**Hand-over note: heavy-gear works, ring gears for mill drives**

They send their internal teeth out and wait months for them. They want a large vertical gear hobbing machine, delivered with an internal milling head. A hob head for shafted gears is to follow later. We expect to sell eight a year. This is a premium machine: accuracy and uptime come before price.

**The work**
- Rings 2,400 to 2,500 mm outside, bores 1,600 to 1,800, up to 400 high. Module up to 16, spur or helical to 10°.
- A ring with 110 teeth of module 16, 300 high, within four hours. Cut with coolant or dry.
- Pitch error between neighbouring teeth within 0.05 mm.
- They keep their disc cutters: bore 80 with DIN 138 keyway, 90 wide, up to 440 in diameter.
- For the later work: 35 t on the table, and shafts up to 700 in diameter that hang 750 below its face.
- Their clamps fit DIN 650 T-slots, size 28.

**The place**
- A bay of 10 by 12 m, with nothing of ours above 5.4 m. Rings arrive on an overhead crane.
- The floor is good for a 65 t machine, without work.
- Chips must drop into their own bins, whose rims stand 1,400 high.
- 400 V three-phase, 200 A.
- The doors must stay locked until all motion has stopped. Anyone shut inside must be able to get out.

**Our side**
We have what any builder of large machine tools has: sheet-metal and welding shops, turning, portal and five-axis milling, grinding, gear cutting, scraping and an assembly hall. Outside we can call on foundries for iron, steel and bronze, forges, heat treaters, plastics moulders, extruders, and the usual makers of drives, hydraulics and controls.

---

## What the rings demand

The cutter must hang inside a bore of 1,600 and cut its near wall, while an arm reaches over the ring. Module 16 is 36 deep (2.25 × 16). The later work sets the table: I size it for 40 t, plus 14 t allowed for table, wheel and fixture.

The spindle gets 22 kW at 1,500 rpm, geared 10:1. That gives 150 rpm and 140 N·m × 10 × 0.9 = 1,260 N·m. A 420 cutter then runs at 198 m/min and pushes with 1,260 / 0.21 = 6 kN.

## Four choices that fix the layout

| Choice | Taken | Rejected | Why it loses |
|---|---|---|---|
| Infeed | column moves, about 11.6 t with slide and head | table moves | its ways would carry 54 t |
| Table bearing | oil film from 12 pockets | plain sliding track | 0.1 × 530 kN × 0.825 m = 44 kN·m of friction; the drive gives 25 |
| Indexing | two worms, one pressed back | one worm | the table could rock in 0.4 of tooth backlash; the pitch may err by 0.05 |
| Cutter drive | motor above, gears down a narrow case | motor on the cutter's axis | beside a 260 motor the bore leaves 262 from the middle; cutter and motor need 605 |

## A head that fits in the bore

The gear case is 320 wide. Three module 6 meshes carry the drive down from the countershaft to the spindle. Above them are a module 4 pair and a 2:1 toothed belt. With a 420 cutter, 90 of its radius stands out behind the case. At 10° in a 1,600 bore, 400 high, the case's corner clears the wall by 18.

The cutter's slot has a radius of 224 and is 96 wide. The bearings sit on sleeves, so the spindle draws out sideways and the cutter drops free. It weighs 62 kg, so a cradle on the table must bear it before the spindle is drawn.

The arm's underside is 630 above the cutter's axis, and 480 lies between cutter and arm root. Fourteen M24 hold the arm to the swivel plate, so a hob head can replace it.

The swivel turns ±15° by worm. Four clamps hold it by springs of 40 kN each. Oil at 90 bar releases them: 9 MPa × 7,147 mm² = 64 kN. A pressure failure therefore leaves the head clamped.

## Keeping the table still

The pockets act on about 595,000 mm², so 54 t needs 9 bar; the supply is 40 bar. The index wheel has 220 teeth of module 10. One motor turns both worms through bevel boxes and a cross shaft. Oil on a 40 plunger presses the braking worm with 5 kN, or 5.5 kN·m at the wheel. A 10° cut turns the table with only about 0.9 kN·m. An encoder of 2 arc seconds reads 0.009 at a radius of 900.

The bore is 800 by 875 deep for later shafts, and a domed cover shuts it meanwhile.

## A column that wants to tip forward

The centre of mass of column, slide and head lies only about 147 behind the way face, while the foot's liners run from 25 to 1,195. Alone, the weight would lift the rear. Two roller shoes at the back press up under the ways with 30 kN each, which moves the resultant to (114 × 147 + 60 × 1,112) / 174 = 480. With no cut on, that is inside the liners' middle third, 415 to 805.

Both axes run on hardened flat ways 140 × 60 with PTFE liners. Roller rails would be quicker to fit, but they damp less, and a 20-tooth cutter strikes 50 times a second. Each axis has a 63 × 10 ball screw and 70 kN. A cylinder of 80 bore carries the 4.8 t of slide and head (47 kN): its accumulator holds 86 to 107 bar over the travel, which gives 43 to 54 kN.

## Chips, oil and people

A gutter round the table falls to both ends. One conveyor passes through a tunnel in the bed, the other leaves by the far wall. Two L-shaped doors open side and roof together over 3,262, so a ring can travel in on the crane's hook. Spring-thrown bolts lock them, and a red knob inside presses the bolt back.

## Materials and processes at eight a year

| Pieces | Material | Process, and what it asks |
|---|---|---|
| Bed, table base, table, column, slide, swivel plate | cast iron GJL-300 | full-mould casting, no lasting pattern; machined pads stand 8 proud |
| Head arm, gear case | ductile iron GJS-600 | cast; the case's gear seats bored in one setting |
| Fixture ring | cast steel | cast, turned, slotted |
| Index wheel | bronze CuSn12 | four segments, throated rim and teeth milled |
| Ways | alloy steel 42CrMo4 | milled, induction hardened, ground |
| Worms | nitriding steel 31CrMoV9 | thread milled, nitrided, journals ground |
| Spindle, gears, gear shafts | case-hardening steel 16MnCr5 | turned, teeth hobbed, hardened, ground |
| Keep plates | ductile iron GJS-600 | milled from bar, seat ground |
| Liners | PTFE slideway liner | routed from sheet, glued |
| Panels, doors, deck, tanks | mild steel S235 | laser-cut, folded; no tooling |
| Studs, ribs, corner posts | mild steel S235 | box section, sawn |

Motors, gearboxes, ball screws, bearings, pumps, valves, chiller, mist extractor, conveyor belts and controls are bought.

## Order of assembly

1. Set table base and bed on wedges, then bolt and dowel them.
2. Fit hydrostatic ring, bearing and gallery ring. Lower the table with its wheel, then push in the worm units from the sides.
3. Slide in the conveyors and lay the deck.
4. Fit ways and X drive, then column, slide, head and fixture.
5. Raise walls, door rails, doors and roof. Place tanks, extractor, cabinet and platform.

## Check against the brief

| Target | Verdict |
|---|---|
| Ring sizes | met, on parallels about 25 thick: the cutter's axis stops 20 above the fixture. Tight for a 2,500 ring with a 1,600 bore: a 440 cutter then leaves 20 in all between itself, the ring and the arm |
| Module 16 | met: 36 deep, of the 90 that stand out behind the case |
| Helix 10° | met: 15° |
| Hob head later | prepared: the arm unbolts; the hob head itself is still to be designed |
| Loading by crane | missed as drawn: the ring comes in only from the side, and can jam under the head; see below |
| Cutters | met: 4 round a 440 cutter, 3 each side |
| Coolant or dry | provided: two jets at the cut, fed with coolant or with air; to be tested |
| Four hours | to be tested. 20 kW at 3 J/mm³ feeds a 905 mm² gap at 440 mm/min; 430 of travel plus return and indexing takes about 72 s, so 2.2 h |
| Pitch 0.05 | to be tested |
| 35 t; shaft 700 × 750 | met: 40 t, set centrally; 800 × 875 |
| T-slots 28 | size met, on table and fixture; clamping missed: a 2,500 ring covers the fixture's slots, so it must be bolted through holes of its own. To ask the buyer: does every ring have them? If not, fixture, gutter and arm must all reach farther out. The longer arm puts more weight on the column's front, so the rear shoes must press harder, and the column must draw back by as much more |
| Bay 10 × 12 × 5.4 m | met as drawn: 8.61 × 10.79 × 4.85 m. About 11.5 long once the column draws farther back: to be checked with the bins in place |
| 65 t | 57 t by estimate, about 59 with the longer bed and enclosure; to be summed again once these are drawn |
| Bins at 1,400 | met: outlet's lower edge at 1,560 |
| 200 A | met: 144 A |
| Locking and escape | provided; to be tested |
| Cost | not costed |

Weak spots, all still open:
- Drawn right back, the raised head still overhangs the ring's near edge. The ring must come in from the side, beneath the cutter, with 670 free above it. Hoisted too high there, 9 t would jam under the head and could break the slings, so the column must draw back until the ring can rise clear. Bed and enclosure grow by as much, about 0.7 m: the head overhangs by 0.54, and a ring on a hook swings. The bay has 1.2 m left.
- The liners' front edge carries about 1 MPa, and a full cut brings the resultant close to the edge of the middle third. Before release the sum must take in the cutter's thrust away from the wall; if the resultant then leaves the third, the rear shoes must press harder.
- With the head raised and swivelled, a clamp hose passes only about 18 under the rear door's roof. Rubbed through, it would spray oil at up to 100 bar, so it must run lower and be clipped to the head.

Open points, not yet in the model that follows:
- Column travel, cutter cradle, clamp hose and the liners' sum with the cutter's thrust: no release without them.
- Fixture, gutter, arm and rear shoes: release waits for the buyer's answer on the holes.

design.py (build123d, millimetres) builds the pieces and their assembly, and ends with product, the parts list, where each made piece names the folder of its shop programs. Its other words: bodies: what moves as one, the first standing still; joins: how the copies of a body hold; joints: a tree, each at 0 in the pose drawn; stops: copies that meet at the end of a range; couples: gears, screws, belts and cables; cables: drawn only; order: each copy with the way it comes from, and how far; show: about six seconds of the product at work; stands: false if it is held, hung or bolted down; mounted: what a wall, door or bench holds; yearly: how many are made in a year; spec: the ratings, loads, sizes and flows of such a product; drives: what moves each axis; tools: tool points with their payload; harnesses: wires and cables with their ends, holds and runs, cut to length; fills: oil, gas, sand, potting or vacuum in a vessel, not drawn; tolerances: datums, sizes and fits that matter, by piece. Part 1 of 15:

FILE: design.py
"""Large vertical gear hobbing machine with its internal milling head, enclosure and services.

The origin is the enclosure's corner by the hydraulic unit; x runs along the end wall, y toward the table.
Axes: X (column, along y), Z (slide), A (head swivel, about y), B (cutter), C (table).
"""
import functools
import math
from typing import NamedTuple

from build123d import *


# ---------------------------------------------------------------- Sizes
# Layout
WIDTH, LENGTH, HEIGHT = 4600, 7200, 4850  # enclosure
CENTRE_X, TABLE_Y = 2110, 3700  # table axis
DECK = 800  # inner floor and top of the bed ways
WAY_FACE, SWIVEL_Z, REACH = 1360, 2380, 1140  # column's way face; swivel axis; way face to cutter axis
X_STROKE, Z_DOWN, Z_UP, SWIVEL, DOOR_STROKE = 1100, 760, 540, 15, 1630
OVER_BORE = 620  # X at which the head goes down into the fixture

# Stock
THIN, DOOR_SHEET, SHEET, PLATE, THICK, HEAVY, SLAB = 1.9, 2.28, 2.66, 4.76, 6.35, 12.7, 19.05
TUBE, BRACE, BEAM_W, BEAM_H, TUBE_WALL = 50.8, 76.2, 101.6, 152.4, 3.175  # box sections
PLAY, TIGHT, BACKLASH, WHEEL_BACKLASH = 0.04, 0.03, 0.2, 0.4  # running fit, press fit; taken off the teeth of gears and of worm wheels

# Screws and nuts by thread: ISO 261 pitch, ISO 273 hole, ISO 4762 head and key, ISO 4017 flats and head, ISO 4032 height
PITCH = {4: 0.7, 5: 0.8, 6: 1, 8: 1.25, 10: 1.5, 12: 1.75, 14: 2, 16: 2, 20: 2.5, 24: 3, 30: 3.5, 42: 4.5}
CLEAR = {4: 4.5, 5: 5.5, 6: 6.6, 8: 9, 10: 11, 12: 13.5, 14: 15.5, 16: 17.5, 20: 22, 24: 26, 30: 33}
COARSE, TIER_SLOT = {5: 5.8, 6: 7, 8: 10}, 11  # ISO 273 coarse; the length of the slots between a wall's tiers
CAP = {4: (7, 3), 5: (8.5, 4), 6: (10, 5), 8: (13, 6), 10: (16, 8), 12: (18, 10), 14: (21, 12), 16: (24, 14), 20: (30, 17), 24: (36, 19), 30: (45, 22)}
HEX = {4: (7, 2.8, 3.2), 5: (8, 3.5, 4.7), 6: (10, 4, 5.2), 8: (13, 5.3, 6.8), 10: (16, 6.4, 8.4), 12: (18, 7.5, 10.8), 16: (24, 10, 14.8), 20: (30, 12.5, 18), 24: (36, 15, 21.5), 30: (46, 18.7, 25.6)}
KEYS = {24: (8, 7, 4), 32: (10, 8, 5), 35: (10, 8, 5), 45: (14, 9, 5.5), 48: (14, 9, 5.5), 50: (14, 9, 5.5), 55: (16, 10, 6), 60: (18, 11, 7), 80: (18, 11, 7)}  # width, height, depth in the shaft: DIN 6885, and DIN 138 for the cutter arbor
G18, G14, G12, G34, G114 = (9.73, 0.907), (13.16, 1.337), (20.96, 1.814), (26.44, 1.814), (41.91, 2.309)  # ISO 228 pipe threads
PORT = {G18: (8.8, 10, 5), G14: (11.8, 13, 7), G12: (19, 15, 10), G34: (24.5, 17, 12)}  # ISO 1179 ports: core, depth of the thread; a DIN 906 plug's key
SEAL_50, SEAL_100, CORD, CORD_GROOVE = (50, 72, 8), (100, 120, 12), 5.33, (6.8, 4.3)  # DIN 3760 lip seals; ISO 3601 O-ring cord and its groove
PORT_RING, PORT_RECESS = (18, 2.5), (23, 1.9)  # the O-ring round a drilling that crosses a joint, and its recess
PAD_H = 8  # machined pads stand so far off a cast wall
BUFFER_D, BUFFER_H, BUFFER_BORE, BUFFER_FLOOR = 50, 30, 14.5, 9  # its sleeve takes M12 and M14

# Bought drives
SERVO_130 = (130, 145, 9, 110, 6, 12, 24, 58, 236)  # square, bolt circle, hole, spigot and its height, flange, shaft and its length, body
SERVO_180 = (180, 200, 13.5, 114.3, 3.2, 18, 35, 79, 255)
SERVO_220 = (220, 235, 13.5, 200, 4, 20, 55, 116, 385)
SPINDLE_MOTOR = (260, 300, 17.5, 250, 5, 18, 48, 110, 560)
PLANETARY_115 = (115, 130, 9, 110, 12, 10, 32, 65, 166)
PLANETARY_180 = (180, 215, 13, 160, 20, 15, 55, 105, 175)
BEVEL_Z = (200, 240, 150, 140, 125, 160, 45)  # flange, bolt circle, spigot, body, height of the input axis, to the motor's face, output bore
BEVEL_C = (260, 320, 150, 200, 150, 190, 50)
BEVEL_FLANGE = 20
SCREW_D, SCREW_LEAD, SCREW_JOURNAL, SCREW_END, SCREW_END_D = 63, 10, 110, 100, 45  # ball screws
SEAL_60, SEAL_LAND, Z_SCREW_END, Z_KEY, HUB_COLLAR = (60, 90, 8), 22, 140, (175, 245), (95, -45, -10)  # the X screw's seals; the Z gearbox's clamp collar: diameter, from, to
NUT_D, NUT_L, NUT_FLANGE, NUT_FLANGE_T, NUT_FLATS, NUT_CIRCLE = 90, 79, 125, 18, 95, 108  # DIN 69051
B_NU1008, B_6210, B_7210_PAIR, B_7210_SET = (40, 68, 15, 0), (50, 90, 20, 1), (50, 90, 40, 2), (50, 90, 80, 4)  # ISO 15: bore, outside, width, rows of balls
B_7220_PAIR, B_32920, B_NJ210, B_NUP2310, B_TABLE = (100, 180, 68, 2), (100, 140, 25, 0), (50, 90, 20, 0), (50, 110, 40, 0), (950, 1150, 90, 0)  # no balls: rollers
CIRCLIP, SHIM_T = (114, 4, 4.15), 2  # DIN 472 for a bore of 110: groove, ring, groove's width; the shim under a set of 7210
LOCK_50, LOCK_80, LOCK_100 = (50, 70, 14), (80, 105, 18), (100, 130, 22)  # lock nuts: thread, outside, width
THRUST_SEAT, THRUST_CAP_D, THRUST_CAP_T = 20, 140, 16  # the shoulder under the screws' bearings, and their cap

# Table base
WEDGE_L, WEDGE_W, WEDGE_H, FOOT_T = 250, 160, 72, 60
BASE_HALF, BASE_NEAR, BASE_FAR, BASE_WALL, BASE_RIB = 1400, -1240, 1250, 50, 40
DRUM_OUT, DRUM_IN, DRUM_TOP, LIP_R, LIP_TOP = 1230, 1130, 1095, (1175, 1205), 1130
SUMP_FLOOR, TRACK_R, TRACK_Z, WELL_R, WELL_FLOOR, RADIAL_Z = 490, (710, 950), 650, 555, 200, 480
PADS, PAD_R, PAD_L, PAD_W, PAD_T, FILM, PAD_RING, PAD_DRAIN = 12, 825, 340, 190, 30, 0.04, (730, 930), 80  # hydrostatic pads, their ring, and the grooves between them
PAD_LAND, PAD_POCKET, JET_D, FEED_D, FEED_SLOPE = 30, 3, 0.8, 10, 20  # each jet passes 1.8 L/min from 40 bar; 9 bar in the pockets carry 54 t
GALLERY_R, GALLERY_Z, GALLERY_H, GALLERY_FLANGE, GALLERY_CORDS, GALLERY_PLAY = 718, 610, 78, 25, (10, 68), 0.08
ENCODER_Z, ENCODER_BOSS, ENCODER_SHAFT = 360, 130, 50
SERVICE_HALF, DRAIN_Z, ENCODER_CABLE_Z, SUPPLY_Z = 45, 212, 360, 430  # the rib that carries the drillings to the -x side
BED_HALF, BED_REAR, EAR = 660, 120, 130
CHIP_GUTTER_RIM, CHIP_GUTTER_RIDGE, GUTTER_LIP, FLUSH_Z = 25, 1020, (1256, 868, 889), 1055  # the gutter round the table; its far lip: y, underside, floor

# Table and fixture
TABLE_D, TABLE_TOP, TABLE_RIM, TABLE_BORE, BORE_DEPTH = 2500, 1350, 1100, 800, 875
TABLE_DRUM_R, TABLE_PLATE, TABLE_WALL = 1060, 100, 50
SLOTS, T_SLOT = 12, (28, 46, 32, 52)  # DIN 650 T-slot 28: throat, head room, its roof, its floor
FIXTURE_H, FIXTURE_TOP_R, FIXTURE_FOOT_R, FIXTURE_BOLT_R = 250, 1075, 880, 985
FIXTURE_ARCH = (240, 50)  # chips and coolant leave the fixture through these
BORE_COVER_D, BORE_COVER_H, BORE_COVER_WALL, BORE_COVER_CROWN, BORE_CORD = 900, 60, 16, 30, 815
HUB_TIGHT = 0.1  # with the outer ring's fit it takes up the table bearing's clearance of 0.14

# Twin worm drive
INDEX_MODULE, INDEX_TEETH, INDEX_FACE, INDEX_BORE, WORM_D, WORM_Z = 10, 220, 120, 1920, 140, 640
INDEX_PLAY, INDEX_SEGMENTS, INDEX_JOINT = 0.2, 4, 0.2  # the wheel is clocked true on its spigot, then dowelled
WORM_X = (INDEX_MODULE * INDEX_TEETH + WORM_D) / 2
WORM_SHOULDER, WORM_END, LUG, LUG_R = 385, 480, (370, 460), 115
WINDOW_HALF, BRACKET_HALF, BRACKET_H, BRACKET_T = 545, 625, 300, 40
PLUNGER_D, PISTON_D, PRELOAD_STEPS = 40, 168, (36, 46, 64, 78)  # 40 bar press the braking worm on with 5 kN; the cap's hollow, dome, cylinder and boss
DRIVE_D, SOCKET, WORM_KEY, BEVEL_RATIO_C, WORM_TURNS = 50, 85, (5, 75), 2, 10

# Ways, the same section on bed and column
WAY_W, WAY_T, WAY_SEAT, X_WAY, Z_WAY = 140, 60, 100, 340, 300  # the last two: inner edges
WAY_EDGE = (12, 8)  # the seat's datum edge
WAY_PLUG = (25.9, 4)  # bonded in over each way screw and dressed flush
LINER_T, LIP_W, OIL_GROOVE, OIL_FEED, FOOT_GROOVES = 3, 100, (9.525, 1.5), 390, 8
GIB_L, GIB_T, GIB_TAPER, GIB_THREAD, GIB_HEAD, GIB_TRAVEL = 940, 10, 1 / 100, 12, (38, 12), 10
WIPER_H, WIPER_T = 25, 3
SCALE_L, SCALE_W, SCALE_T, SCALE_HOLES, SCALE_SEAT, READER = 1461, 62, 37, 1416, -150, (76, 22)
KEEP_L, KEEP_T, KEEP_HOOK, KEEP_PITCH, KEEP_GROOVE = 880, 40, 38, 150, 4.763
HOLD_DOWN_L, HOLD_DOWN_H, SHOE, SHOE_SINK = 120, 85, (27, 105, 40), 10  # at the rear of each X guide a roller shoe presses up under the way with 30 kN

# Bed and X drive
TROUGH_FLOOR, GUTTER_FLOOR, GUTTER_OUT, STRIP_W, STRIP_TOP = 490, 600, 600, 110, 745
CONVEYOR_Y, TUNNEL_HALF, TUNNEL_Z = 1650, 310, (120, 420)
CHIP_DROP, BED_RAMP, BED_DAM = (CONVEYOR_Y - 210, CONVEYOR_Y + 210), (70, 110), 25  # rise of the gutters and of the trough toward the table
X_SCREW_Z, X_SHOULDER, X_THREAD, X_HOUSING_L, X_NUT_Y, X_TAIL_Y = 600, 1040, 1300, 325, (-290, -190), (-14, 62.2)
X_TAIL_JOURNAL, X_TAIL_BORE = 37, 56

# Column, from its way face and the top of the bed ways
COLUMN_HALF, COLUMN_FRONT, COLUMN_BACK, COLUMN_TOP, COLUMN_FOOT = 500, -120, -1200, 2730, 160
COLUMN_WALL, COLUMN_KNEE, COLUMN_CROWN = 40, 1500, -680
TOE, COLUMN_BACK_WALL = -20, 100  # toes under the ways and a heavy back keep the weight of column and head over the liners
RECESS_BACK, RECESS_FLOOR, Z_WAY_FOOT, Z_SCREW, Z_THREAD = -300, 45, 40, (-70, -160), 1950
BALANCE_AT, BALANCE_BORE, BALANCE_ROD, BALANCE_TUBE, BALANCE_L = (-232, -200), 80, 56, 100, 1430  # counterbalance cylinder
BOTTLE_D, BOTTLE_L, BOTTLE_OFF, BOTTLE_Y, BOTTLE_Z, BOTTLE_CLAMPS = 229, 1800, 135, -850, 520, (300, 1150)  # its accumulator, on the far side of the column
Z_BRACKET_H, Z_BRACKET_L, Z_BRACKET_FOOT, BEVEL_RATIO_Z, PLANET_RATIO_X = 190, 400, 60, 5, 5
GUARD_OUT, GUARD_TOP = 720, 200  # way guards beside the foot

# Axial slide and swivel, from the way face and the swivel axis
SLIDE_FACE, SLIDE_Z, KEEP_Z = 160, (-370, 760), 90
NUT_LUG_Z, BALANCE_LUG_Z, GUIDE_TOP, GUIDE_NOTCH = (200, 280), 680, 600, 75
BALANCE_LUG_W, BALANCE_LUG_H, BALANCE_GUSSET = 90, 120, (-140, 600, 400)  # its gusset: back edge, and the foot of that edge and of its root
DISC_D, DISC_FACE, PAD_FACE, HEAD_HALF, HEAD_Z = 800, 230, 310, 380, (-140, 1360)
SWIVEL_MODULE, SWIVEL_TEETH, SWIVEL_FACE, SWIVEL_WORM_D, SWIVEL_WORM_Y, PLANET_RATIO_A = 6, 72, 60, 66, 75, 20
PILOT_D, PILOT_Y, BUSH_D, WHEEL_BORE, HUB_D, WORM_TAIL, ADAPTER_T = 240, (-65, 40), 260, 290, 390, -95, 144
WORM_CORE, WORM_BUSH, WORM_BUSH_AT = 50, (60, 80, 40), 105  # the worm is carried close to each side of the mesh
B_81148, KEEP_RING_T, PILOT_HOLLOW, SWIVEL_BOSS = (240, 300, 45), 28, (160, -45), (370, -95)  # the last two: diameter and y
SWIVEL_LINER, BUSH_GROOVE = (345, 398), 6  # the head's overhang presses the liner's foot on the slide and pulls on the thrust bearing, each with 55 kN
A_ENCODER = (110, 50, 140, 20)  # body, its length, flange, bore
BUSH_TIGHT = 0.09  # the bush's bore closes by as much when it is pressed in, and is turned so much larger
ADAPTER_W, SWIVEL_TURNS, A_COUPLING, A_COUPLING_Z, RELEASE_Y = 152, 8, (80, 86, 31), 24, 182  # the coupling: outside, length, hub
CLAMP_R, CLAMP_ANGLE, CLAMP_THREAD, CLAMP_SEAT, CLAMP_NOSE, RING_SLOT = 330, 35, (80, 2), 200, 4, (22, 37, 22, 38)  # DIN 650 T-slot 22, turned
CLAMP_BODY, CLAMP_FEED, CLAMP_RING = (125, 92), 27, (64, 2.5)  # 90 bar on a piston of 100 give 64 kN against the springs' 40; its oil enters between two O-rings

# Hose boom and drag chain, in the column's frame
BOOM_Y, BOOM_FOOT, BOOM_Z, BOOM_TIP, JIB_X, JIB_END, BRACE_RUN = -410, 2150, 3030, -1780, -1675, 335, 760
CHAIN_X, CHAIN_W, CHAIN_H, CHAIN_R, CHAIN_PITCH, CHAIN_LINKS, CHAIN_ARM_L, CHAIN_ARM_H, CHAIN_ARM_Z = -790, 145, 50, 150, 56, 13, 360, 70, (250, 470)

HOSE_BLOCK, HOSE_PORTS, HOSE_SOCKET, HOSE_BORE = (300, 101.6, 63.5), (-120, -60, 0, 60, 120), 50, 8

# Head arm, in the slide's frame
ARM_FLANGE, ARM_ROOT, ARM_ROOT_HALF, ARM_WAIST, ARM_UNDER, ARM_WEB_Z, ARM_WINDOW = 385, 450, 280, 880, 630, (780, 1270), (600, 790, 1190)
ARM_BAR_HOLE, TAKE_UP_LUG = (895, 700), 30

# Gear case, from the cutter's axis
CASE_HALF, CASE_BACK, CASE_FRONT, CASE_FOOT, CASE_TOP, COVER_T, COVER_SPLIT = 160, -120, 190, -150, 820, 31.5, 305
SPINE_FRONT, RIB_FRONT, RIB_X, RIB_KNEE, COVER_BOSS = 230, 300, (120, 150), 260, (150, 24)
RIB_EYES, SUCTION_D, OIL_LINE_D = (365, 1020), 19.05, 6.35
CUTTER_D, CUTTER_W, ARBOR_D, CUTTER_TEETH, CUTTER_KEYWAY = 420, 90, 80, 20, 85.5  # DIN 138: across bore and keyway
LARGEST_CUTTER, CUTTER_GAP = 440, 4  # what the case's slot takes, and the room round it
CAP_D, CAP_T, DOME_D, DOME_H, CAP_HOLLOW = 190, 12, 135, 45, 124
SETTING_GAP, SETTING_SPIGOT, HUB_SHOULDER, HUB_END, COVER_GASKET = 1, 11, 110, -161, 0.5
GEAR_X, FAST_X, ROOM_X, FAST_ROOM_X = (-124, -68), (-61, -13), -65, -8  # gear planes and the floors of their rooms
SPINDLE_KEY, COUNTER_KEY, INPUT_KEY = (-140, 40), (-58, -13), (-280, -210)
SLOW_MODULE, SPINDLE_TEETH, IDLER_TEETH, PINION_TEETH = 6, 30, 36, 18
FAST_MODULE, WHEEL_TEETH, INPUT_TEETH = 4, 60, 20
TRAIN_ANGLES, BELT_SPAN = (81, 87.5, 90, 103), 294.4
BELT_PITCH, BELT_W, BELT_X, MOTOR_GROOVES, INPUT_GROOVES = 14, 85, -245, 28, 56  # HTD 14M
MOTOR_PLATE, MOTOR_PLATE_T, TAKE_UP, GUARD_X, GUARD_LOBE, GUARD_RADII = (300, 372), 25, 8, (-330, -195), (-190, 890), (152, 125, 40)
POST_FLATS, POST_STUD, POST_RELIEF = 15.875, 14, (6, 3)  # the belt guard's posts
PUMP_AT, PUMP_Z, COOLANT_D, COOLANT_X, COOLANT_Y, COOLANT_TOP, NOZZLE_Z = (0, 385), 1090, 33.7, -75, 272, 1410, -70
NOZZLE_BAR, PIPE_SOCKET, NOZZLE_GALLERY = (224, 60.325, 69.85), 12, 8
JET_WAY_D, JET_BORE, JET_X, JET_KNEE, JET_AIM = 16, 12, 80, (-40, -123), (12, -175, -118)  # the coolant's way through each cheek of the case to the cut

# Enclosure
SEAMS, WALL_D, BOLT_IN = (0, 1000, 3930, HEIGHT), SHEET + TUBE, 31  # tiers; depth of a panel; its bolt line
PANEL_BEND, RIB_IN = 8, 12  # inside radius of the long folds, and the stiffeners' distance from them
FIXED_END, BACK_W = 1800, LENGTH / 2 - SHEET - TUBE  # where the door opening begins; width of a back panel
FRONT_W, END_BAYS, BACK_BAYS = FIXED_END - WALL_D, 5, 3
GIRT_Z, SEAM_BOLT_Z = (1970, 3245), (500, 1200, 2465, 3730, 4700)
ROOF_Z, ROOF_STRIP_X, SILL_H, SILL_D = 4590, 620, 790, 120
CLEAT_IN, CLEAT_W, ROOF_BEAM_IN = 300, 160, 345  # a roof's outer beams end on its cleats
HOSE_GAP, CABLE_GAP, BULKHEAD_X, BULKHEAD_Z = (1095, 1520, 410), (1675, 1830, 600, 890), (500, 1880), (2265, 2895, 3245)
PORT_AT, PORT_D = (2520, 2560), 260  # blanked port in the back wall
DUCT_Y, DUCT_Z, DUCT_D, DUCT_X = 3950, 4380, 280, -1680  # mist duct

# Doors, from the middle of their length
DOOR_L, DOOR_Y, DOOR_X, DOOR_D, DOOR_Z, DOOR_ROOF_X, DOOR_ROOF_D = 1826, 1056, 4470, 130, (810, 4460), 440, 60
WINDOW_Y, WINDOW_Z, PANE_T, PANE_LAP, PANE_HOLE = (-790, 430), (1570, 2670), 9.53, 35, 9
DOOR_RIB_Z, DOOR_STILE_Y, HANDLE_Y, HANDLE_Z, HANDLE_L = (1340, 2760, 3245, 3680, 4080), 660, 865, 2080, 900
DOOR_BAFFLE_Y, DOOR_BAFFLE_W, DOOR_LIP, ROOF_BAFFLE_W = 890, 50, (25, 76, 3), 60  # they close the gaps at a shut door's trailing edge; the lip: from, to, thickness
CARRIAGE_Y, CARRIAGE_L, CARRIAGE_H, RAIL_H, RAIL_SINK, UPPER_RAIL_X, RAIL_POSTS = 740, 120, 90, 26, 22, 500, 4
HEAD_BEAM_H, RAIL_BRACKET = 254, (220, 185, 250)  # the upper rails' beam spans from end wall to end wall; its brackets: leg on the wall, leg under the beam, width
LAMP_L, LAMP_D, LAMP_OFF, LAMP_Z = 1320, 70, 70, (3340, 3840)
GUARD_LOCK, GUARD_LOCK_Y, LOCK_BOLT, LOCK_THROW, LOCK_COLLAR = (56, 38, 84), 23, 12, 20, (20, 24, 34)  # the bolt's collar: diameter, from, to
ESCAPE_STROKE, ESCAPE_GUIDE, INSIDE_GRIP = 13, (30, 120), (220, 180)  # the guide: width, height; its grip: offset, length

# Deck
DECK_T, DECK_D, DECK_EDGE, DECK_Y, DECK_GAP = 9.53, 60, 60, (1167, 2457), 70
MOTOR_NOTCH = (510, 735, 14)  # in a far plate's flange, over the C drive: from, to, depth
GRATING_SLOT, GRATING_PITCH, GRATING_ROWS, HOPPER_X, HOPPER_W, HOPPER_MOUTH, HOPPER_Z = (180, 18), (195, 36), (6, 34), 1385, 1180, 440, 400  # the slots lie over a hopper
CHUTE_W, CHUTE_H, CHUTE_L, CHUTE_SLOPE, CHUTE_DROP, CHUTE_NOTCH = 440, 80, 680, 30, 20, 260  # from the gutter's spout, over the cross shaft
SPOUT_X, SPOUT_Y, SPOUT_SLOPE, SPOUT_FOOT = (190, 630), (BASE_FAR - 4, BASE_FAR + 150), 8, 50
PROBE_AT, PROBE_Z, PROBE_REACH = (3050, 1080), 540, 430
RISER, RISER_H, COOLANT_HOLE = (160, 900), 520, (2380, 560)  # coolant valve on the deck; its hose through the back wall
PROBE_CABLE, VALVE_CABLE = (3120, 980), (250, 1110)  # their holes in the deck

# On the end wall
CABLE_DUCT_X, CABLE_DUCT_Y, CABLE_DUCT_Z, DUCT_ARM_H = (1410, 1860), (-390, -270), (900, 3150), 90
JUNCTION, JUNCTION_X, JUNCTION_Z = (520, 800, 210), 2310, 1420  # width, height, depth; its middle
FLOOR_DUCT_X, FLOOR_DUCT_Y, FLOOR_DUCT_H, INLET_X, INLET_Z = (-180, WIDTH), (-330, -20), 45, 3200, 110
FLOOR_DUCT_SLOTS, FLOOR_DUCT_NOTCH = [(120, 200), (340, 450), (4040, 4170), (4380, 4480)], (110, 95)
AIR_MODULE_D, AIR_MODULE_L, AIR_MODULE_END, AIR_MODULE_Z, AIR_MODULE_REACH = 40, 70, 120, 40, 48  # the air regulator's fine regulator and blowing valve
SLEEVE_AT, SLEEVE_TOP, HOSE_HOOD_X, HOSE_HOOD_Z, HOSE_HOOD_D = (1100, -110), 2150, (1085, 1335), (2455, 2710), 150
BULKHEAD_PORTS = [(780, 2630), (920, 2660), (935, 2540), (1050, 2660), (1125, 2730), (1130, 2600), (1210, 2680), (1220, 2520), (1305, 2660), (1305, 2480)]

# Chip conveyors: x runs inward from the wall
CONVEYOR_W, CONVEYOR_H, CONVEYOR_LOW, CONVEYOR_HIGH, CONVEYOR_SLOPE, CONVEYOR_BEND, HOOD_LAP = 500, 240, 260, 1680, 58, 250, 30
CONVEYOR_KNEE, CONVEYOR_HEAD, CONVEYOR_NOSE, CONVEYOR_LEG_X, DRY_CONVEYOR_Y = -2040, -2420, -2800, -1620, 7600
CONVEYOR_TAILS, TRESTLE_X, CONVEYOR_FOOT_X = (4060, 2380), 3300, 1300  # the wet conveyor runs under both gratings, and its tail lies on a trestle
HOOD_TAILS = (120, 480)  # each hood ends inside the wall
SIGHT_PORTS = (280, 1320)  # perforated, down the conveyor's slope
DRUM_D, DRUM_SHAFT, DRUM_KEY_AT, DRUM_KEY_L, APRON_T, APRON_W = 129, 35, 320, 100, 18, 480
FLIGHT, FLIGHT_PITCHES, APRON_PITCHES = (400, 28, 3), 8, (392, 304)  # the cleats that lift the chips: width, height, thickness
APRON_PITCH, APRON_ROLLER, SPROCKET_TEETH, SPROCKET_D, SPROCKET_HUB, SPROCKET_AT = 38.1, 11.91, 12, 160, 120, (211, 223)  # ISO 1275 chain C2060
TAKE_UP_FRAME, TAKE_UP_TRAVEL = (-138, 190, 58), 60  # the head drum's sliding bearings: from, to, half height
TRACK_T, TRACK_GROOVE, TRACK_PLAY, BELT_RAIL_H = 15.88, (22, 12.7), 0.2, 25.4  # the belt's edges run in these
SUMP_X, SUMP_END, SUMP_H, SUMP_BRIDGE, RETURN_D = (-320, -30), 1130, 378, 280, 48.3  # the sump runs under the wet conveyor and out to the lift pump
PAN_SCREEN = (250, 3, 21)  # slots in the pan over the sump, which the cleats sweep: length, width, count
LINK_X, LINK_D, LINK_END = (330, 2000), 76.1, (150, 45)  # a hose on the floor drains the far pan into the wet one

# Hydraulic unit and coolant tank, from the middle of the tank
TANK_W, TANK_L, TANK_H, TANK_FOOT, TANK_RIM, TANK_X, TANK_Y = 990, 1300, 430, 88.9, 45, -975, (500, 2800)
TRAY_X, TRAY_Y, TRAY_H, CLEANING_D, CLEANING_X = (-550, 630), (-820, 830), 65, 350, 10
STAND_X, STAND_Y, STAND_H, STAND_BARS = (45, 460), (-150, 450), 1240, (130, 400, 690, 1240 - TUBE / 2)
VALVE_PLATE_Z, MANIFOLD, SHELF_Z = (780, 1240), (300, 420, 88.9), 790
CHILLER, CHILLER_AT, CHILLER_LEGS = (430, 560, 740), (-155, -320), 490
BAFFLE, GASKET_T, GASKET_SET = (-135, -250, 340), 2, 1.7  # the baffle: x, free end, height; a gasket, free and squeezed
NG6_PORT, WORK_DEPTHS, MAIN_GALLERY = 6.5, (41, 16), (20, 65)  # in the manifold: depth of the A and B drillings; offset and depth of P and T

# Mist extractor
EXTRACTOR, EXTRACTOR_X, EXTRACTOR_Z, SKID_H = (1640, 700, 1000), -1550, 2800, 150
MIST_DECK, MIST_DECK_X, MIST_POST_X, GUSSET = (1880, 700), -1640, (-2050, -1290), (440, 330)

# Cabinet, platform, console
CABINET_D, CABINET_W, CABINET_H, PLINTH_H, CABINET_Y, CABINET_DOOR_D, CABINET_RETURN = 620, 1500, 2120, 100, -280, 24, 35
SWITCH_X, SWITCH_Z, BOARD_X = 460, 1720, 30
CABINET_DOOR_IN, CABINET_GAP, CABINET_SEAL = 8, 4, (20, 6)  # a door's edge lies so far inside the shell and off its face, and presses into a foam strip
VENT, VENT_FRAME, VENT_X, VENT_Z, MULLION, LATCH_D, LATCH_SQUARE = 292, 323, 370, (350, 1800), (60, 30), 22, 8
PLATFORM_W, PLATFORM_D, PLATFORM_T, PLATFORM_Y, PLATFORM_LEG, RAILING_H, STEP_RUN, STEP_RISE = 950, 100, THICK, (1290, 5400), (60, 120), 1100, 260, 200
CONSOLE_W, CONSOLE_D, CONSOLE_H, CONSOLE_X, CONSOLE_FACE, PANEL_W = 600, 220, 1820, 4920, 1650, 483
CNC_H, KEYS_H, SWITCHES_H, CNC_Z, SWITCHES_Z = 355, 155, 155, 1582, 955
SCREEN, SCREEN_ROOM = (-177, 134, -86, 131), 1.5
BLANK_W, BLANK_Z = 570, (1070, 1238)
STOP_DEPTH = 70  # the stop button's contacts and socket

# Ways of the wiring
TIE_D, TIE_SPAN, TIE_EDGE, TIE_LUG = 7.5, 24, 12, (40, 20, 30)  # holes for cable ties: how far apart, how far from an edge; a cast lug
TIE_LUG_X, TIE_LUG_Y = (-480, -60, 480), (135, 95)  # on the slide's top
MAINS_RISER, CONTROL_RISER, LEFT_LANES, RIGHT_LANE = 30, 90, (-655, -612, -575), 600  # from the mounting plate's middle
TERMINAL_W, BRANCH_LEAD, STARTER_W, SUPPLY_ENTRY = 30, 55, 54, (520, 90)
FLOOR_LANES, FLOOR_LANE_Z = (-205, -148, -110, -55, -255), 20  # head, feed power, feed signals, back, hydraulic unit
DUCT_LANES, LAMP_LANE, DUCT_ARM_GAP = ((1700, 1680), (1760, 1730), (1420, 1500)), 1780, (-295, -135)  # x on the floor, and in the cable duct
SILL_HOLE, BACK_HOLE, MIST_CABLE = (2020, 400, 80), (2850, 620, 60), (-1205, 3995)  # y, z, diameter; x, y
CONDUIT_BORE, CABLE_BORE, PLUG_BORE = 48, 20, 32
COUPLING_D, COUPLING_PITCH, COUPLING_Z = 12.2, 34, 16  # M12 bulkhead couplings in the chain's arm


# ---------------------------------------------------------------- Features
CUT, ADD = Mode.SUBTRACT, Mode.ADD
LOW, TOP = (Align.CENTER, Align.CENTER, Align.MIN), (Align.CENTER, Align.CENTER, Align.MAX)
PX, NX, PY, NY, UP, DOWN = (1, 0, 0), (-1, 0, 0), (0, 1, 0), (0, -1, 0), (0, 0, 1), (0, 0, -1)
SIDES = (-1, 1)
HERE = Location()
TIE_HOLES = {}


def at(x, y, z, way=UP, across=None):
    """A place whose z axis points along way, and whose x axis points across."""
    return Plane((x, y, z), x_dir=across or (PY if abs(way[0]) > 0.5 else PX), z_dir=way).location


def radial(radius, angle, centre=(0, 0)):
    return centre[0] + radius * math.cos(math.radians(angle)), centre[1] + radius * math.sin(math.radians(angle))


def circle_of(diameter, count, z=0, start=0, way=UP):
    """Places on a circle, each with its x axis outward."""
    return [Rot(0, 0, start + k * 360 / count) * at(diameter / 2, 0, z, way) for k in range(count)]


def spread(first, last, count):
    return [first + (last - first) * k / (count - 1) for k in range(count)]


def on(frames, places):
    """Each of the places in each of the frames."""
    listed = lambda v: v if isinstance(v, list) else [v]
    return [frame * place for frame in listed(frames) for place in listed(places)]


class Screws(NamedTuple):
    """A screwed joint. Each place lies under a head; the thread begins at grip below it."""
    d: int
    length: float
    grip: float
    places: list
    coarse: bool = False  # wider holes, where the screws of a sheet stand far apart

    def on(self, frames):
        return self._replace(places=on(frames, self.places))

    def seen_from(self, frame):
        return self.on(frame.inverse())


class Holes(NamedTuple):
    """Like holes. Each place lies at a mouth and points out of it."""
    d: float
    depth: float
    places: list
    thread: tuple = ()  # diameter, pitch, depth
    seat: tuple = ()  # a counterbore above the mouth: diameter, height
    fit: bool = False  # reamed or bored

    on, seen_from = Screws.on, Screws.seen_from


def block(x0, x1, y0, y1, z0, z1, mode=ADD):
    with Locations(((x0 + x1) / 2, (y0 + y1) / 2, (z0 + z1) / 2)):
        Box(abs(x1 - x0), abs(y1 - y0), abs(z1 - z0), mode=mode)


def rod(places, d, z0, z1, mode=ADD):
    """A cylinder from z0 to z1 along the z axis of each place."""
    with Locations(*on(places, Pos(0, 0, (z0 + z1) / 2))):
        Cylinder(d / 2, abs(z1 - z0), mode=mode)


def bore(places, d, z0, z1):
    rod(places, d, z0, z1, CUT)


def clearance(joint, sunk=0):
    """Clearance holes for a screwed joint, counterbored if sunk."""
    return Holes((COARSE if joint.coarse else CLEAR)[joint.d], joint.grip, joint.places, seat=(CAP[joint.d][0] + (2 if joint.d < 20 else 4), sunk) if sunk else ())


def tapping(joint, through=0):
    """Tapped holes for a screwed joint: blind, or through a wall of that thickness."""
    pitch = PITCH[joint.d]
    deep = through or joint.length - joint.grip + math.ceil(2 * pitch)
    return Holes(round(joint.d - pitch, 1), through or deep + math.ceil(3 * pitch), on(joint.places, Pos(0, 0, -joint.grip)), (joint.d, pitch, deep))


def eyes(d, places):
    """Tapped holes for DIN 580 eye bolts."""
    return tapping(Screws(d, math.ceil(1.6 * d), 0, places))


def ports(size, d, depth, places, seat=()):
    """Drillings that begin with a pipe thread."""
    return Holes(d, depth, places, (*size, PORT[size][1]), seat)


def fits(d, depth, places):
    return Holes(d, depth, on(HERE, places), fit=True)


def tie_holes(piece, wall=THICK):
    """The holes for the cable ties that the harnesses have on a piece."""
    places = {tuple(round(v, 1) for v in place.position): place for place in TIE_HOLES.get(piece, [])}
    return Holes(TIE_D, 2 * wall, on(list(places.values()), Pos(0, 0, wall)))


def dowels(d, places):
    """Blind holes for dowels three diameters long, which stand half out of them."""
    return fits(d, 1.5 * d + 3, places)


def facing(holes, through=0):
    """The holes that meet these in the mating piece: blind, or made from the far side of a wall of that thickness."""
    return holes._replace(depth=through or holes.depth, places=on(holes.places, Pos(0, 0, through) if through else Rot(180, 0, 0)))


def turned_over(holes):
    """Through holes, made from their other end."""
    return holes._replace(places=on(holes.places, at(0, 0, -holes.depth, DOWN)))


def core_of(thread):
    """Diameter and depth of the hole that a blind thread is tapped in."""
    d, pitch, deep = thread
    return PORT[d, pitch][0] if (d, pitch) in PORT else round(d - pitch, 1), deep + math.ceil(3 * pitch)


def hole_section(holes):
    """Half the section of a hole: counterbore, thread, its core, and the drilling that goes on."""
    steps, top = [(holes.d, holes.depth)], holes.seat[1] if holes.seat else 0
    if holes.thread:
        core = core_of(holes.thread)
        steps = [holes.thread[::2], *[core] * (core[0] > holes.d), *steps]
    points = [(0, top)]
    for d, depth in [(holes.seat[0], 0), *steps] if holes.seat else steps:
        if -depth < points[-1][1]:
            points += [(d / 2, points[-1][1]), (d / 2, -depth)]
    return points + [(0, points[-1][1])]


def drill(*sets):
    forms = [Solid.revolve(outline(Plane.XZ, hole_section(holes)).face(), 360, Axis.Z) for holes in sets]
    add([place * form for holes, form in zip(sets, forms) for place in holes.places], mode=CUT)


def clear(joint, sunk=0):
    drill(clearance(joint, sunk))


def tap(joint, through=0):
    drill(tapping(joint, through))


def outline(plane, points):
    """A polygon on a plane; a third number on a point rounds that corner."""
    with BuildSketch(plane) as sketch:
        Polygon(*[p[:2] for p in points], align=None)
        for radius in sorted({p[2] for p in points if len(p) > 2 and p[2]}):
            corners = [p[:2] for p in points if p[2:] == (radius,)]
            fillet([v for v in sketch.vertices() if any(math.dist((v.X, v.Y), c) < 1e-4 for c in corners)], radius)
    return sketch.sketch


def square_to(axis, a):
    """The sketch plane across an axis, and that axis. Sketch points are X: (y, z), Y: (x, z), Z: (x, y)."""
    return {"X": (Plane.YZ.offset(a), PX), "Y": (Plane.XZ.offset(-a), PY), "Z": (Plane.XY.offset(a), UP)}[axis]


def prism(axis, points, a0, a1, mode=ADD):
    plane, way = square_to(axis, min(a0, a1))
    extrude(outline(plane, points), amount=abs(a1 - a0), dir=way, mode=mode)


def oblong(u0, u1, v0, v1, radius=0):
    return [(u0, v0, radius), (u1, v0, radius), (u1, v1, radius), (u0, v1, radius)]


def pockets(axis, us, vs, a0, a1, radius):
    """A round-cornered pocket for each pair of spans."""
    plane, way = square_to(axis, min(a0, a1))
    extrude([outline(plane, oblong(*u, *v, radius)).face() for u in us for v in vs], amount=abs(a1 - a0), dir=way, mode=CUT)


def bays(first, last, count, rib):
    """The spans between evenly spaced ribs."""
    step = (last - first + rib) / count
    return [(first + k * step, first + (k + 1) * step - rib) for k in range(count)]


def both(a, b):
    return [(-b, -a), (a, b)]


def turned(points, mode=ADD, axis=Axis.Z):
    """A section of (radius, height) points, revolved about z or y."""
    revolve(outline(Plane.XZ if axis == Axis.Z else Plane.XY, points), axis, mode=mode)


def stepped(start, *steps, lead_in=1):
    """A shaft along z from start: each step is (diameter, where it ends)."""
    points, z = [(0, start)], start
    for d, end in steps:
        points, z = points + [(d / 2, z), (d / 2, end)], end
    (r0, z0), (r1, z1) = points[1], points[-1]
    turned([points[0], (r0 - lead_in, z0), (r0, z0 + lead_in), *points[2:-1], (r1, z1 - lead_in), (r1 - lead_in, z1), (0, z1)])


def cord_groove(radius, z, play=PLAY):
    """The groove for an O-ring in a round face, as points of a section that runs upward."""
    wide, deep = CORD_GROOVE
    return [(radius - play, z - wide / 2), (radius - deep, z - wide / 2), (radius - deep, z + wide / 2), (radius - play, z + wide / 2)]


def hexagon(flats, z0, z1, mode=ADD):
    prism("Z", [radial(flats / math.sqrt(3), 60 * k) for k in range(6)], z0, z1, mode)


def beside(points, gap):
    """The polyline that runs at gap to the left of the given one."""
    ways = [(Vector(b) - Vector(a)).normalized() for a, b in zip(points, points[1:])]
    shifts = [(a + b) * (gap / (1 + a.dot(b))) for a, b in zip([ways[0], *ways], [*ways, ways[-1]])]
    return [(p[0] - s.Y, p[1] + s.X) for p, s in zip(points, shifts)]


def bend_radius(t):
    return 3 if t < 4 else math.ceil(1.25 * t)


def folded(axis, line, t, a0, a1):
    """Sheet bent along a polyline, which is one of its faces; the metal lies to the left. A third number on a point is its inside radius."""
    points, radii = [p[:2] for p in line], [p[2] if len(p) > 2 else bend_radius(t) for p in line[1:]]
    other = beside(points, t)
    left = [(b[0] - a[0]) * (c[1] - b[1]) > (b[1] - a[1]) * (c[0] - b[0]) for a, b, c in zip(points, points[1:], points[2:])]
    near = [points[0], *[(*p, r + t if turn else r) for p, r, turn in zip(points[1:], radii, left)], points[-1]]
    far = [other[0], *[(*p, r if turn else r + t) for p, r, turn in zip(other[1:], radii, left)], other[-1]]
    prism(axis, near + far[::-1], a0, a1)


def tray(width, height, depth, t, radius=None):
    """A panel on z = 0 from the origin, with four flanges folded up and relieved corners."""
    radius = radius or bend_radius(t)
    relief = radius + t + 0.5
    folded("Y", [(0, depth), (0, 0, radius), (width, 0, radius), (width, depth)], t, relief, height - relief)
    folded("X", [(0, depth), (0, 0, radius), (height, 0, radius), (height, depth)], t, relief, width - relief)


def channel_leg(depth, width, height, holes=(), capped=False):
    """An upright channel that opens toward +x, with its foot folded in for a floor anchor."""
    relief, (back, front) = bend_radius(PLATE) + PLATE + 0.5, depth
    with BuildPart() as leg:
        folded("Z", [(front, width / 2), (back, width / 2), (back, -width / 2), (front, -width / 2)], PLATE, relief, height - capped * relief)
        folded("Y", [(front, height)] * capped + [(back, height), (back, 0), (front, 0)], PLATE, relief - width / 2, width / 2 - relief)
        bore(Pos(front - 16, 0), CLEAR[10], 0, PLATE)
        if holes:
            drill(*holes)
    return leg.part


def box_tube(width, height, z0, z1, wall=PLATE):
    prism("Z", oblong(-width / 2, width / 2, -height / 2, height / 2, 1.5 * wall), z0, z1)
    prism("Z", oblong(wall - width / 2, width / 2 - wall, wall - height / 2, height / 2 - wall, 0.5 * wall), z0, z1, CUT)


def sawn(width, height, length, wall=PLATE, holes=()):
    with BuildPart() as tube:
        box_tube(width, height, 0, length, wall)
        if holes:
            drill(*holes)
    return tube.part


def pipe(points, d, wall, radius):
    """A bent tube through points; with no wall, a rod."""
    with BuildLine() as path:
        FilletPolyline(*points, radius=radius)
    with BuildSketch(Plane(points[0], z_dir=Vector(points[1]) - Vector(points[0]))) as ring:
        Circle(d / 2)
        if wall:
            Circle(d / 2 - wall, mode=CUT)
    sweep(ring.sketch, path.wire())


def key_shape(d, z0, z1, mode=ADD, wider=0):
    """A round-ended parallel key, or its seat, on the +x side of a shaft along z."""
    width, height, depth = KEYS[d]
    with BuildSketch(Plane.YZ.offset(d / 2 - depth)) as slot:
        with Locations((0, (z0 + z1) / 2)):
            SlotOverall(z1 - z0, width + wider, rotation=90)
    extrude(slot.sketch, amount=height, dir=PX, mode=mode)


def keyseat(d, z0, z1):
    key_shape(d, z0, z1, CUT, -TIGHT)  # P9


def keyed_bore(d, z0, z1, fit=0):
    width, height, depth = KEYS[d]
    bore(HERE, d + fit, z0, z1)
    block(0, d / 2 + height - depth + 0.3, -width / 2 - 0.02, width / 2 + 0.02, z0, z1, CUT)


def gear_wire(module, teeth, z):
    """An involute outline of 20 degrees with the hob's root fillet, and a tooth on +x."""
    pitch, slope = module * teeth / 2, math.tan(math.radians(20))
    base, root, tip = pitch / math.hypot(1, slope), module * (teeth / 2 - 1.25), module * (teeth / 2 + 1)
    thick = math.pi * pitch / teeth - BACKLASH
    involute = lambda r: math.sqrt((r / base) ** 2 - 1) - math.acos(base / r)
    nose, flank = 0.22 * module, []
    for a in spread(0, math.atan(1 / slope), 6):  # the hob's rounded tip rolls through the root
        sunk = pitch - root - nose
        u, v = pitch - sunk - nose * math.cos(a), sunk * math.tan(a) + nose * math.sin(a)
        flank.append((math.hypot(u, v), (thick / 2 + sunk * (slope + math.tan(a)) + nose * math.hypot(1, slope)) / pitch - math.atan(v / u)))
    flank += [(r, thick / 2 / pitch + involute(pitch) - involute(r)) for r in (flank[-1][0] + (tip - flank[-1][0]) * (k / 4) ** 1.4 for k in range(1, 5))]
    point = lambda r, angle: Vector(*radial(r, math.degrees(angle)), z)
    edges, step = [], 2 * math.pi / teeth
    for a in (k * step for k in range(teeth)):
        edges += [Edge.make_spline([point(r, a + s * half) for r, half in flank]) for s in SIDES]
        edges.append(Edge.make_three_point_arc(*[point(tip, a + s * flank[-1][1]) for s in (-1, 0, 1)]))
        edges.append(Edge.make_three_point_arc(*[point(root, a + half) for half in (flank[0][1], step / 2, step - flank[0][1])]))
    return Wire(edges)


def spur_teeth(module, teeth, z0, z1):
    extrude(Face(gear_wire(module, teeth, z0)), amount=z1 - z0, dir=UP)


def wheel_rim(module, teeth):
    return module * (teeth / 2 + 1.5)


def wheel_section(module, teeth, worm_d, face, bore_d):
    """Half the section of a worm wheel's blank, with the throat that wraps the worm."""
    with BuildSketch(Plane.XZ) as section:
        Polygon(*[p[:2] for p in oblong(bore_d / 2, wheel_rim(module, teeth), -face / 2, face / 2)], align=None)
        with Locations(((module * teeth + worm_d) / 2, 0)):
            Circle(worm_d / 2 - module, mode=CUT)
    return section.sketch


def tooth_gap(module, teeth, worm_d, face):
    """The room that a single-start right-hand worm sweeps out of its wheel, about +x. They touch along a line."""
    pitch, centres, tip, slope = module * teeth / 2, (module * teeth + worm_d) / 2, worm_d / 2 + 1.25 * module, math.tan(math.radians(20))

    def flank(r, root, z, side):
        reach, angles = math.sqrt(r * r - root * root), []
        for u in spread(-reach, reach, 201):  # the worm's section rolls past like a rack
            v = centres - math.sqrt(r * r - u * u)
            half = math.pi * module / 4 - (math.hypot(v, z) - worm_d / 2) * slope + WHEEL_BACKLASH / 2
            angles.append(math.asin(u / r) + (module / 2 * math.atan2(z, v) + side * half - u) / pitch)
        return Vector(*radial(r, math.degrees(max(angles) if side > 0 else min(angles))), z)

    sections = []
    for z in spread(-face / 2 - 0.2, face / 2 + 0.2, 11):
        root = centres - math.sqrt(tip * tip - z * z)
        top = min(wheel_rim(module, teeth) + 1, root + 3 * module)
        left, right = ([flank(r, root, z, side) for r in spread(root, top, 11)] for side in SIDES)
        sections.append(Wire([Edge.make_line(left[0], right[0]), Edge.make_spline(right, parameters=spread(0, 1, 11)), Edge.make_line(right[-1], left[-1]), Edge.make_spline(left[::-1], parameters=spread(0, 1, 11))]))
    return Solid.make_loft(sections)


def worm_wheel(module, teeth, worm_d, face, bore_d, segments=1):
    """A throated wheel about z = 0, or one of its segments, with a tooth on +x."""
    count, gap = teeth // segments, tooth_gap(module, teeth, worm_d, face)
    revolve(wheel_section(module, teeth, worm_d, face, bore_d).rotate(Axis.Z, -180 / segments), Axis.Z, 360 / segments)
    add([gap.rotate(Axis.Z, (k - count // 2 - 0.5) * 360 / teeth) for k in range(count + (segments > 1))], mode=CUT, clean=False)


def worm_length(module, turns):
    return round((turns - 1.2) * math.pi * module, -1)


def worm_thread(module, pitch_d, turns):
    """A single-start right-hand worm about z = 0, with its groove on +x there."""
    lead, slope = math.pi * module, math.tan(math.radians(20))
    root, out = pitch_d / 2 - 1.25 * module, pitch_d / 2 + 1.2 * module
    half = lambda r: lead / 4 + (r - pitch_d / 2) * slope
    section = outline(Plane.XZ, [(root, -half(root)), (out, -half(out)), (out, half(out)), (root, half(root))])
    groove = Solid.sweep(section.face(), Edge.make_helix(lead, lead, pitch_d / 2), is_frenet=True)
    length = worm_length(module, turns)
    rod(Rot(0, 0, 90), pitch_d + 2 * module, -length / 2, length / 2)
    for k in range(turns):
        add(Pos(0, 0, (k - turns // 2) * lead) * groove, mode=CUT, clean=False)


# ---------------------------------------------------------------- Places and screwed joints
BUFFER_SCREW, DOOR_BUFFER_SCREW = (Screws(d, length, BUFFER_FLOOR, [Pos(0, 0, BUFFER_FLOOR)]) for d, length in ((14, 30), (12, 35)))
EARTH_SCREW, PLATE_EARTH, BED_EARTH = Screws(8, 12, 0, [HERE]), Pos(-500, -880), at(BED_HALF - 25, BED_REAR, 560, NY)
SILL_EARTH, STAND_EARTH = at(-BEAM_W / 2, -2050, -BEAM_H / 2, NX), at(0, -TUBE / 2, 280, NY)


def flange_screws(size, length):
    """From behind the square flange of a motor or gearbox."""
    return Screws({9: 8, 13: 12, 13.5: 12, 17.5: 16}[size[2]], length, size[5], circle_of(size[1], 4, -size[5], 45, DOWN))


def motor_sockets(size):
    """The mouths of the power and encoder sockets."""
    return [at(0, size[0] / 2 + 9, z, PY) for z in (-0.55 * size[8], 55 - size[8])]


def bevel_screws(size):
    return Screws(12, 40, BEVEL_FLANGE, circle_of(size[1], 4, BEVEL_FLANGE, 45))


def bevel_motor(size):
    return at(size[5], 0, size[4], NX, NY)


BALL_NUT_SCREWS = Screws(10, 35, NUT_FLANGE_T, [at(*radial(NUT_CIRCLE / 2, a + b), -NUT_FLANGE_T, DOWN) for a in (0, 180) for b in (-45, -15, 15, 45)])
THRUST_CAP_SCREWS = Screws(12, 35, THRUST_CAP_T, circle_of(116, 4, THRUST_CAP_T))

TABLE_AT, BED_AT = Pos(CENTRE_X, TABLE_Y, 0), Pos(CENTRE_X, 0, 0)
BED_FRONT = TABLE_Y + BASE_NEAR
BASE_FEET = [at(s * (BASE_HALF - 70), y, 0, UP, (-s, 0, 0)) for s in SIDES for y in (-1050, -350, 350, 1050)] + [at(x, BASE_FAR - 70, 0, UP, NY) for x in (-450, 450)] + [at(s * 1000, BASE_NEAR + 70, 0, UP, PY) for s in SIDES]
BED_FEET = [at(s * (BED_HALF - 70), y, 0, UP, (-s, 0, 0)) for s in SIDES for y in (280, 1180, 2130)]
WEDGE_SCREW = Screws(24, 90, FOOT_T, [Pos(0, 0, WEDGE_H + FOOT_T)])

BED_JOINT = Screws(30, 130, 80, [at(s * (BED_HALF + EAR / 2), BED_FRONT - 80, z, NY) for s in SIDES for z in (170, 330, 490, 650)])
BED_DOWELS = dowels(20, [at(s * (BED_HALF + EAR / 2), BED_FRONT, 410, NY) for s in SIDES])
BASE_EYES = [Pos(s * (BASE_HALF - 110), y, DECK + PAD_H) for s in SIDES for y in (BASE_NEAR + 120, BASE_FAR - 110)]
PAD_AT = [Rot(0, 0, k * 360 / PADS) * Pos(PAD_R, 0, TRACK_Z) for k in range(PADS)]
PAD_SCREWS = Screws(12, 35, 12, circle_of(2 * PAD_R, PADS, TRACK_Z + 12, 180 / PADS))
TRACK_FACE, INDEX_SEAT = TRACK_Z + PAD_T, WORM_Z + INDEX_FACE / 2
INDEX_AT = [Rot(0, 0, k * 360 / INDEX_SEGMENTS) * Pos(0, 0, WORM_Z) for k in range(INDEX_SEGMENTS)]
INDEX_SCREWS = Screws(16, 120, 96, [at(*radial(INDEX_BORE / 2 + 50, a), INDEX_FACE / 2 - 96, DOWN) for a in spread(-39, 39, 4)])
INDEX_DOWELS = dowels(20, [at(*radial(INDEX_BORE / 2 + 50, s * 30), INDEX_FACE / 2, DOWN) for s in SIDES])
BORE_COVER_AT, BORE_COVER_SCREWS = Pos(0, 0, TABLE_TOP - BORE_COVER_H), Screws(10, 35, 18, circle_of(BORE_COVER_D - 36, 4, 18))
FLUSH_PORTS = [at(s * (BASE_HALF - PAD_H), 0, FLUSH_Z, (s, 0, 0)) for s in SIDES]
GALLERY_AT, TABLE_FLOOR, TABLE_UNDER = Pos(0, 0, RADIAL_Z + B_TABLE[2]), TABLE_TOP - BORE_DEPTH, TABLE_TOP - BORE_DEPTH - 40
GALLERY_SCREWS = Screws(16, 45, GALLERY_FLANGE, circle_of(1250, 8, GALLERY_FLANGE))
ENCODER_SCREWS, ENCODER_SHAFT_SCREW = Screws(8, 25, 10, circle_of(180, 2, 10, 90)), Screws(12, 40, 25, [Pos(0, 0, TABLE_FLOOR - ENCODER_Z)])
SCAVENGE_AT, SUMP_DRAIN_AT = at(-BASE_HALF, 0, DRAIN_Z, NX, UP), at(-BASE_HALF, 65, SUPPLY_Z, NX)
SCAVENGE_SCREWS = Screws(10, 35, 15, [Pos(s * 96, 0, 15) for s in SIDES])
SLOT_AT = [Rot(0, 0, (k + 0.5) * 360 / SLOTS) for k in range(SLOTS)]
FIXTURE_SCREWS = Screws(24, 120, 76, on(SLOT_AT, Pos(FIXTURE_BOLT_R, 0, 72)))
WORM_UNITS = [Rot(0, 0, a) * Pos(WORM_X, 0, WORM_Z) for a in (0, 180)]
WORM_AT = [at(s * WORM_X, 0, WORM_Z, PY, (-s, 0, 0)) for s in (1, -1)]
LUG_AT = [at(0, 0, 0, PY), at(0, 0, 0, NY)]  # floating bearing, located bearing
PRELOAD_AT, WORM_CAP_AT = WORM_UNITS[1] * LUG_AT[0] * Pos(0, 0, LUG[1]), WORM_UNITS[0] * LUG_AT[1] * Pos(0, 0, LUG[1])
PRELOAD_PORT = at(PLUNGER_D, 0, PRELOAD_STEPS[2] - 2.5, PX)
PISTON_BACK, PISTON_FLOOR, PISTON_CORD = PRELOAD_STEPS[0] - 0.2, PRELOAD_STEPS[0] - 13, PRELOAD_STEPS[2] - 13
BRACKET_FACE = BASE_HALF - WORM_X
BRACKET_PORT = at(BRACKET_FACE + BRACKET_T, LUG[1] + PRELOAD_PORT.position.Z, 0, PX)
BRACKET_CORD = (WINDOW_HALF + 15, LUG_R + 20, 35)  # half length, half height and corner of the seal's loop
WORM_CAP_SCREWS = Screws(10, 35, 18, circle_of(206, 4, 18, 45))
BRACKET_SCREWS = Screws(20, 75, BRACKET_T, [at(BASE_HALF - WORM_X + BRACKET_T, s * (BRACKET_HALF - 40), z, PX) for s in SIDES for z in (-100, 0, 100)])
BEVEL_C_AT = [at(s * WORM_X, BASE_FAR, WORM_Z, PY, (s, 0, 0)) for s in (1, -1)]
DRIVE_LENGTH = BASE_FAR + SOCKET - (WORM_END - SOCKET + 5)
DRIVE_KEYS = [WORM_KEY, (DRIVE_LENGTH - WORM_KEY[1], DRIVE_LENGTH - WORM_KEY[0])]
CROSS_HALF, CROSS_SHOULDER = WORM_X - 20, WORM_X - BEVEL_C[3] / 2 - 20

COLUMN_AT, SLIDE_AT = Pos(CENTRE_X, WAY_FACE, DECK), Pos(CENTRE_X, WAY_FACE, SWIVEL_Z)
FOOT_HALF, SLIDE_HALF, FOOT_MIDDLE = X_WAY + WAY_W + LIP_W, Z_WAY + WAY_W + LIP_W, (TOE + COLUMN_BACK) / 2
# A guide's frame lies on its way's outer edge: x outward, y along it, z off its face.
X_GUIDES = [at(s * (X_WAY + WAY_W), FOOT_MIDDLE, 0, UP, (s, 0, 0)) for s in SIDES]
Z_GUIDES = [at(s * (Z_WAY + WAY_W), 0, KEEP_Z, PY, (s, 0, 0)) for s in SIDES]
Z_GUIDE_L, X_GUIDE_L = GUIDE_TOP - SLIDE_Z[0], TOE - COLUMN_BACK
Z_LINERS = on(Pos(0, 0, GUIDE_TOP - Z_GUIDE_L / 2 - KEEP_Z), Z_GUIDES)


def gib_back(y):
    return LINER_T + GIB_T + (GIB_L / 2 - y) * GIB_TAPER


def wipers_on(guides, length):
    """A wiper's frame: z out of the guide's end, y off the way."""
    return on(guides, [at(-WAY_W / 2, s * length / 2, 0, (0, s, 0), (-s, 0, 0)) for s in SIDES])


GIB_SCREWS = Screws(GIB_THREAD, 35, GIB_TRAVEL, [at(gib_back(s * GIB_L / 2) + GIB_THREAD, s * GIB_L / 2, (LINER_T - WAY_T) / 2, (0, s, 0)) for s in SIDES])
X_WIPERS, Z_WIPERS = wipers_on(X_GUIDES, X_GUIDE_L), wipers_on(Z_LINERS, Z_GUIDE_L)
WIPER_SCREWS = Screws(5, 10, WIPER_T, [Pos(s * 45, 16, WIPER_T) for s in SIDES])
X_OIL_PORTS, Z_OIL_PORTS = (on(wipers[1:3], Pos(0, 45, 0)) for wipers in (X_WIPERS, Z_WIPERS))
X_OILER_AT, Z_OILER_AT, WORM_OIL_PORT = at(0, COLUMN_BACK, 100, NY, UP), at(60, 100, SLIDE_Z[1], UP, PY), at(100, LINER_T, (SWIVEL_MODULE * SWIVEL_TEETH + SWIVEL_WORM_D) / 2, NY)
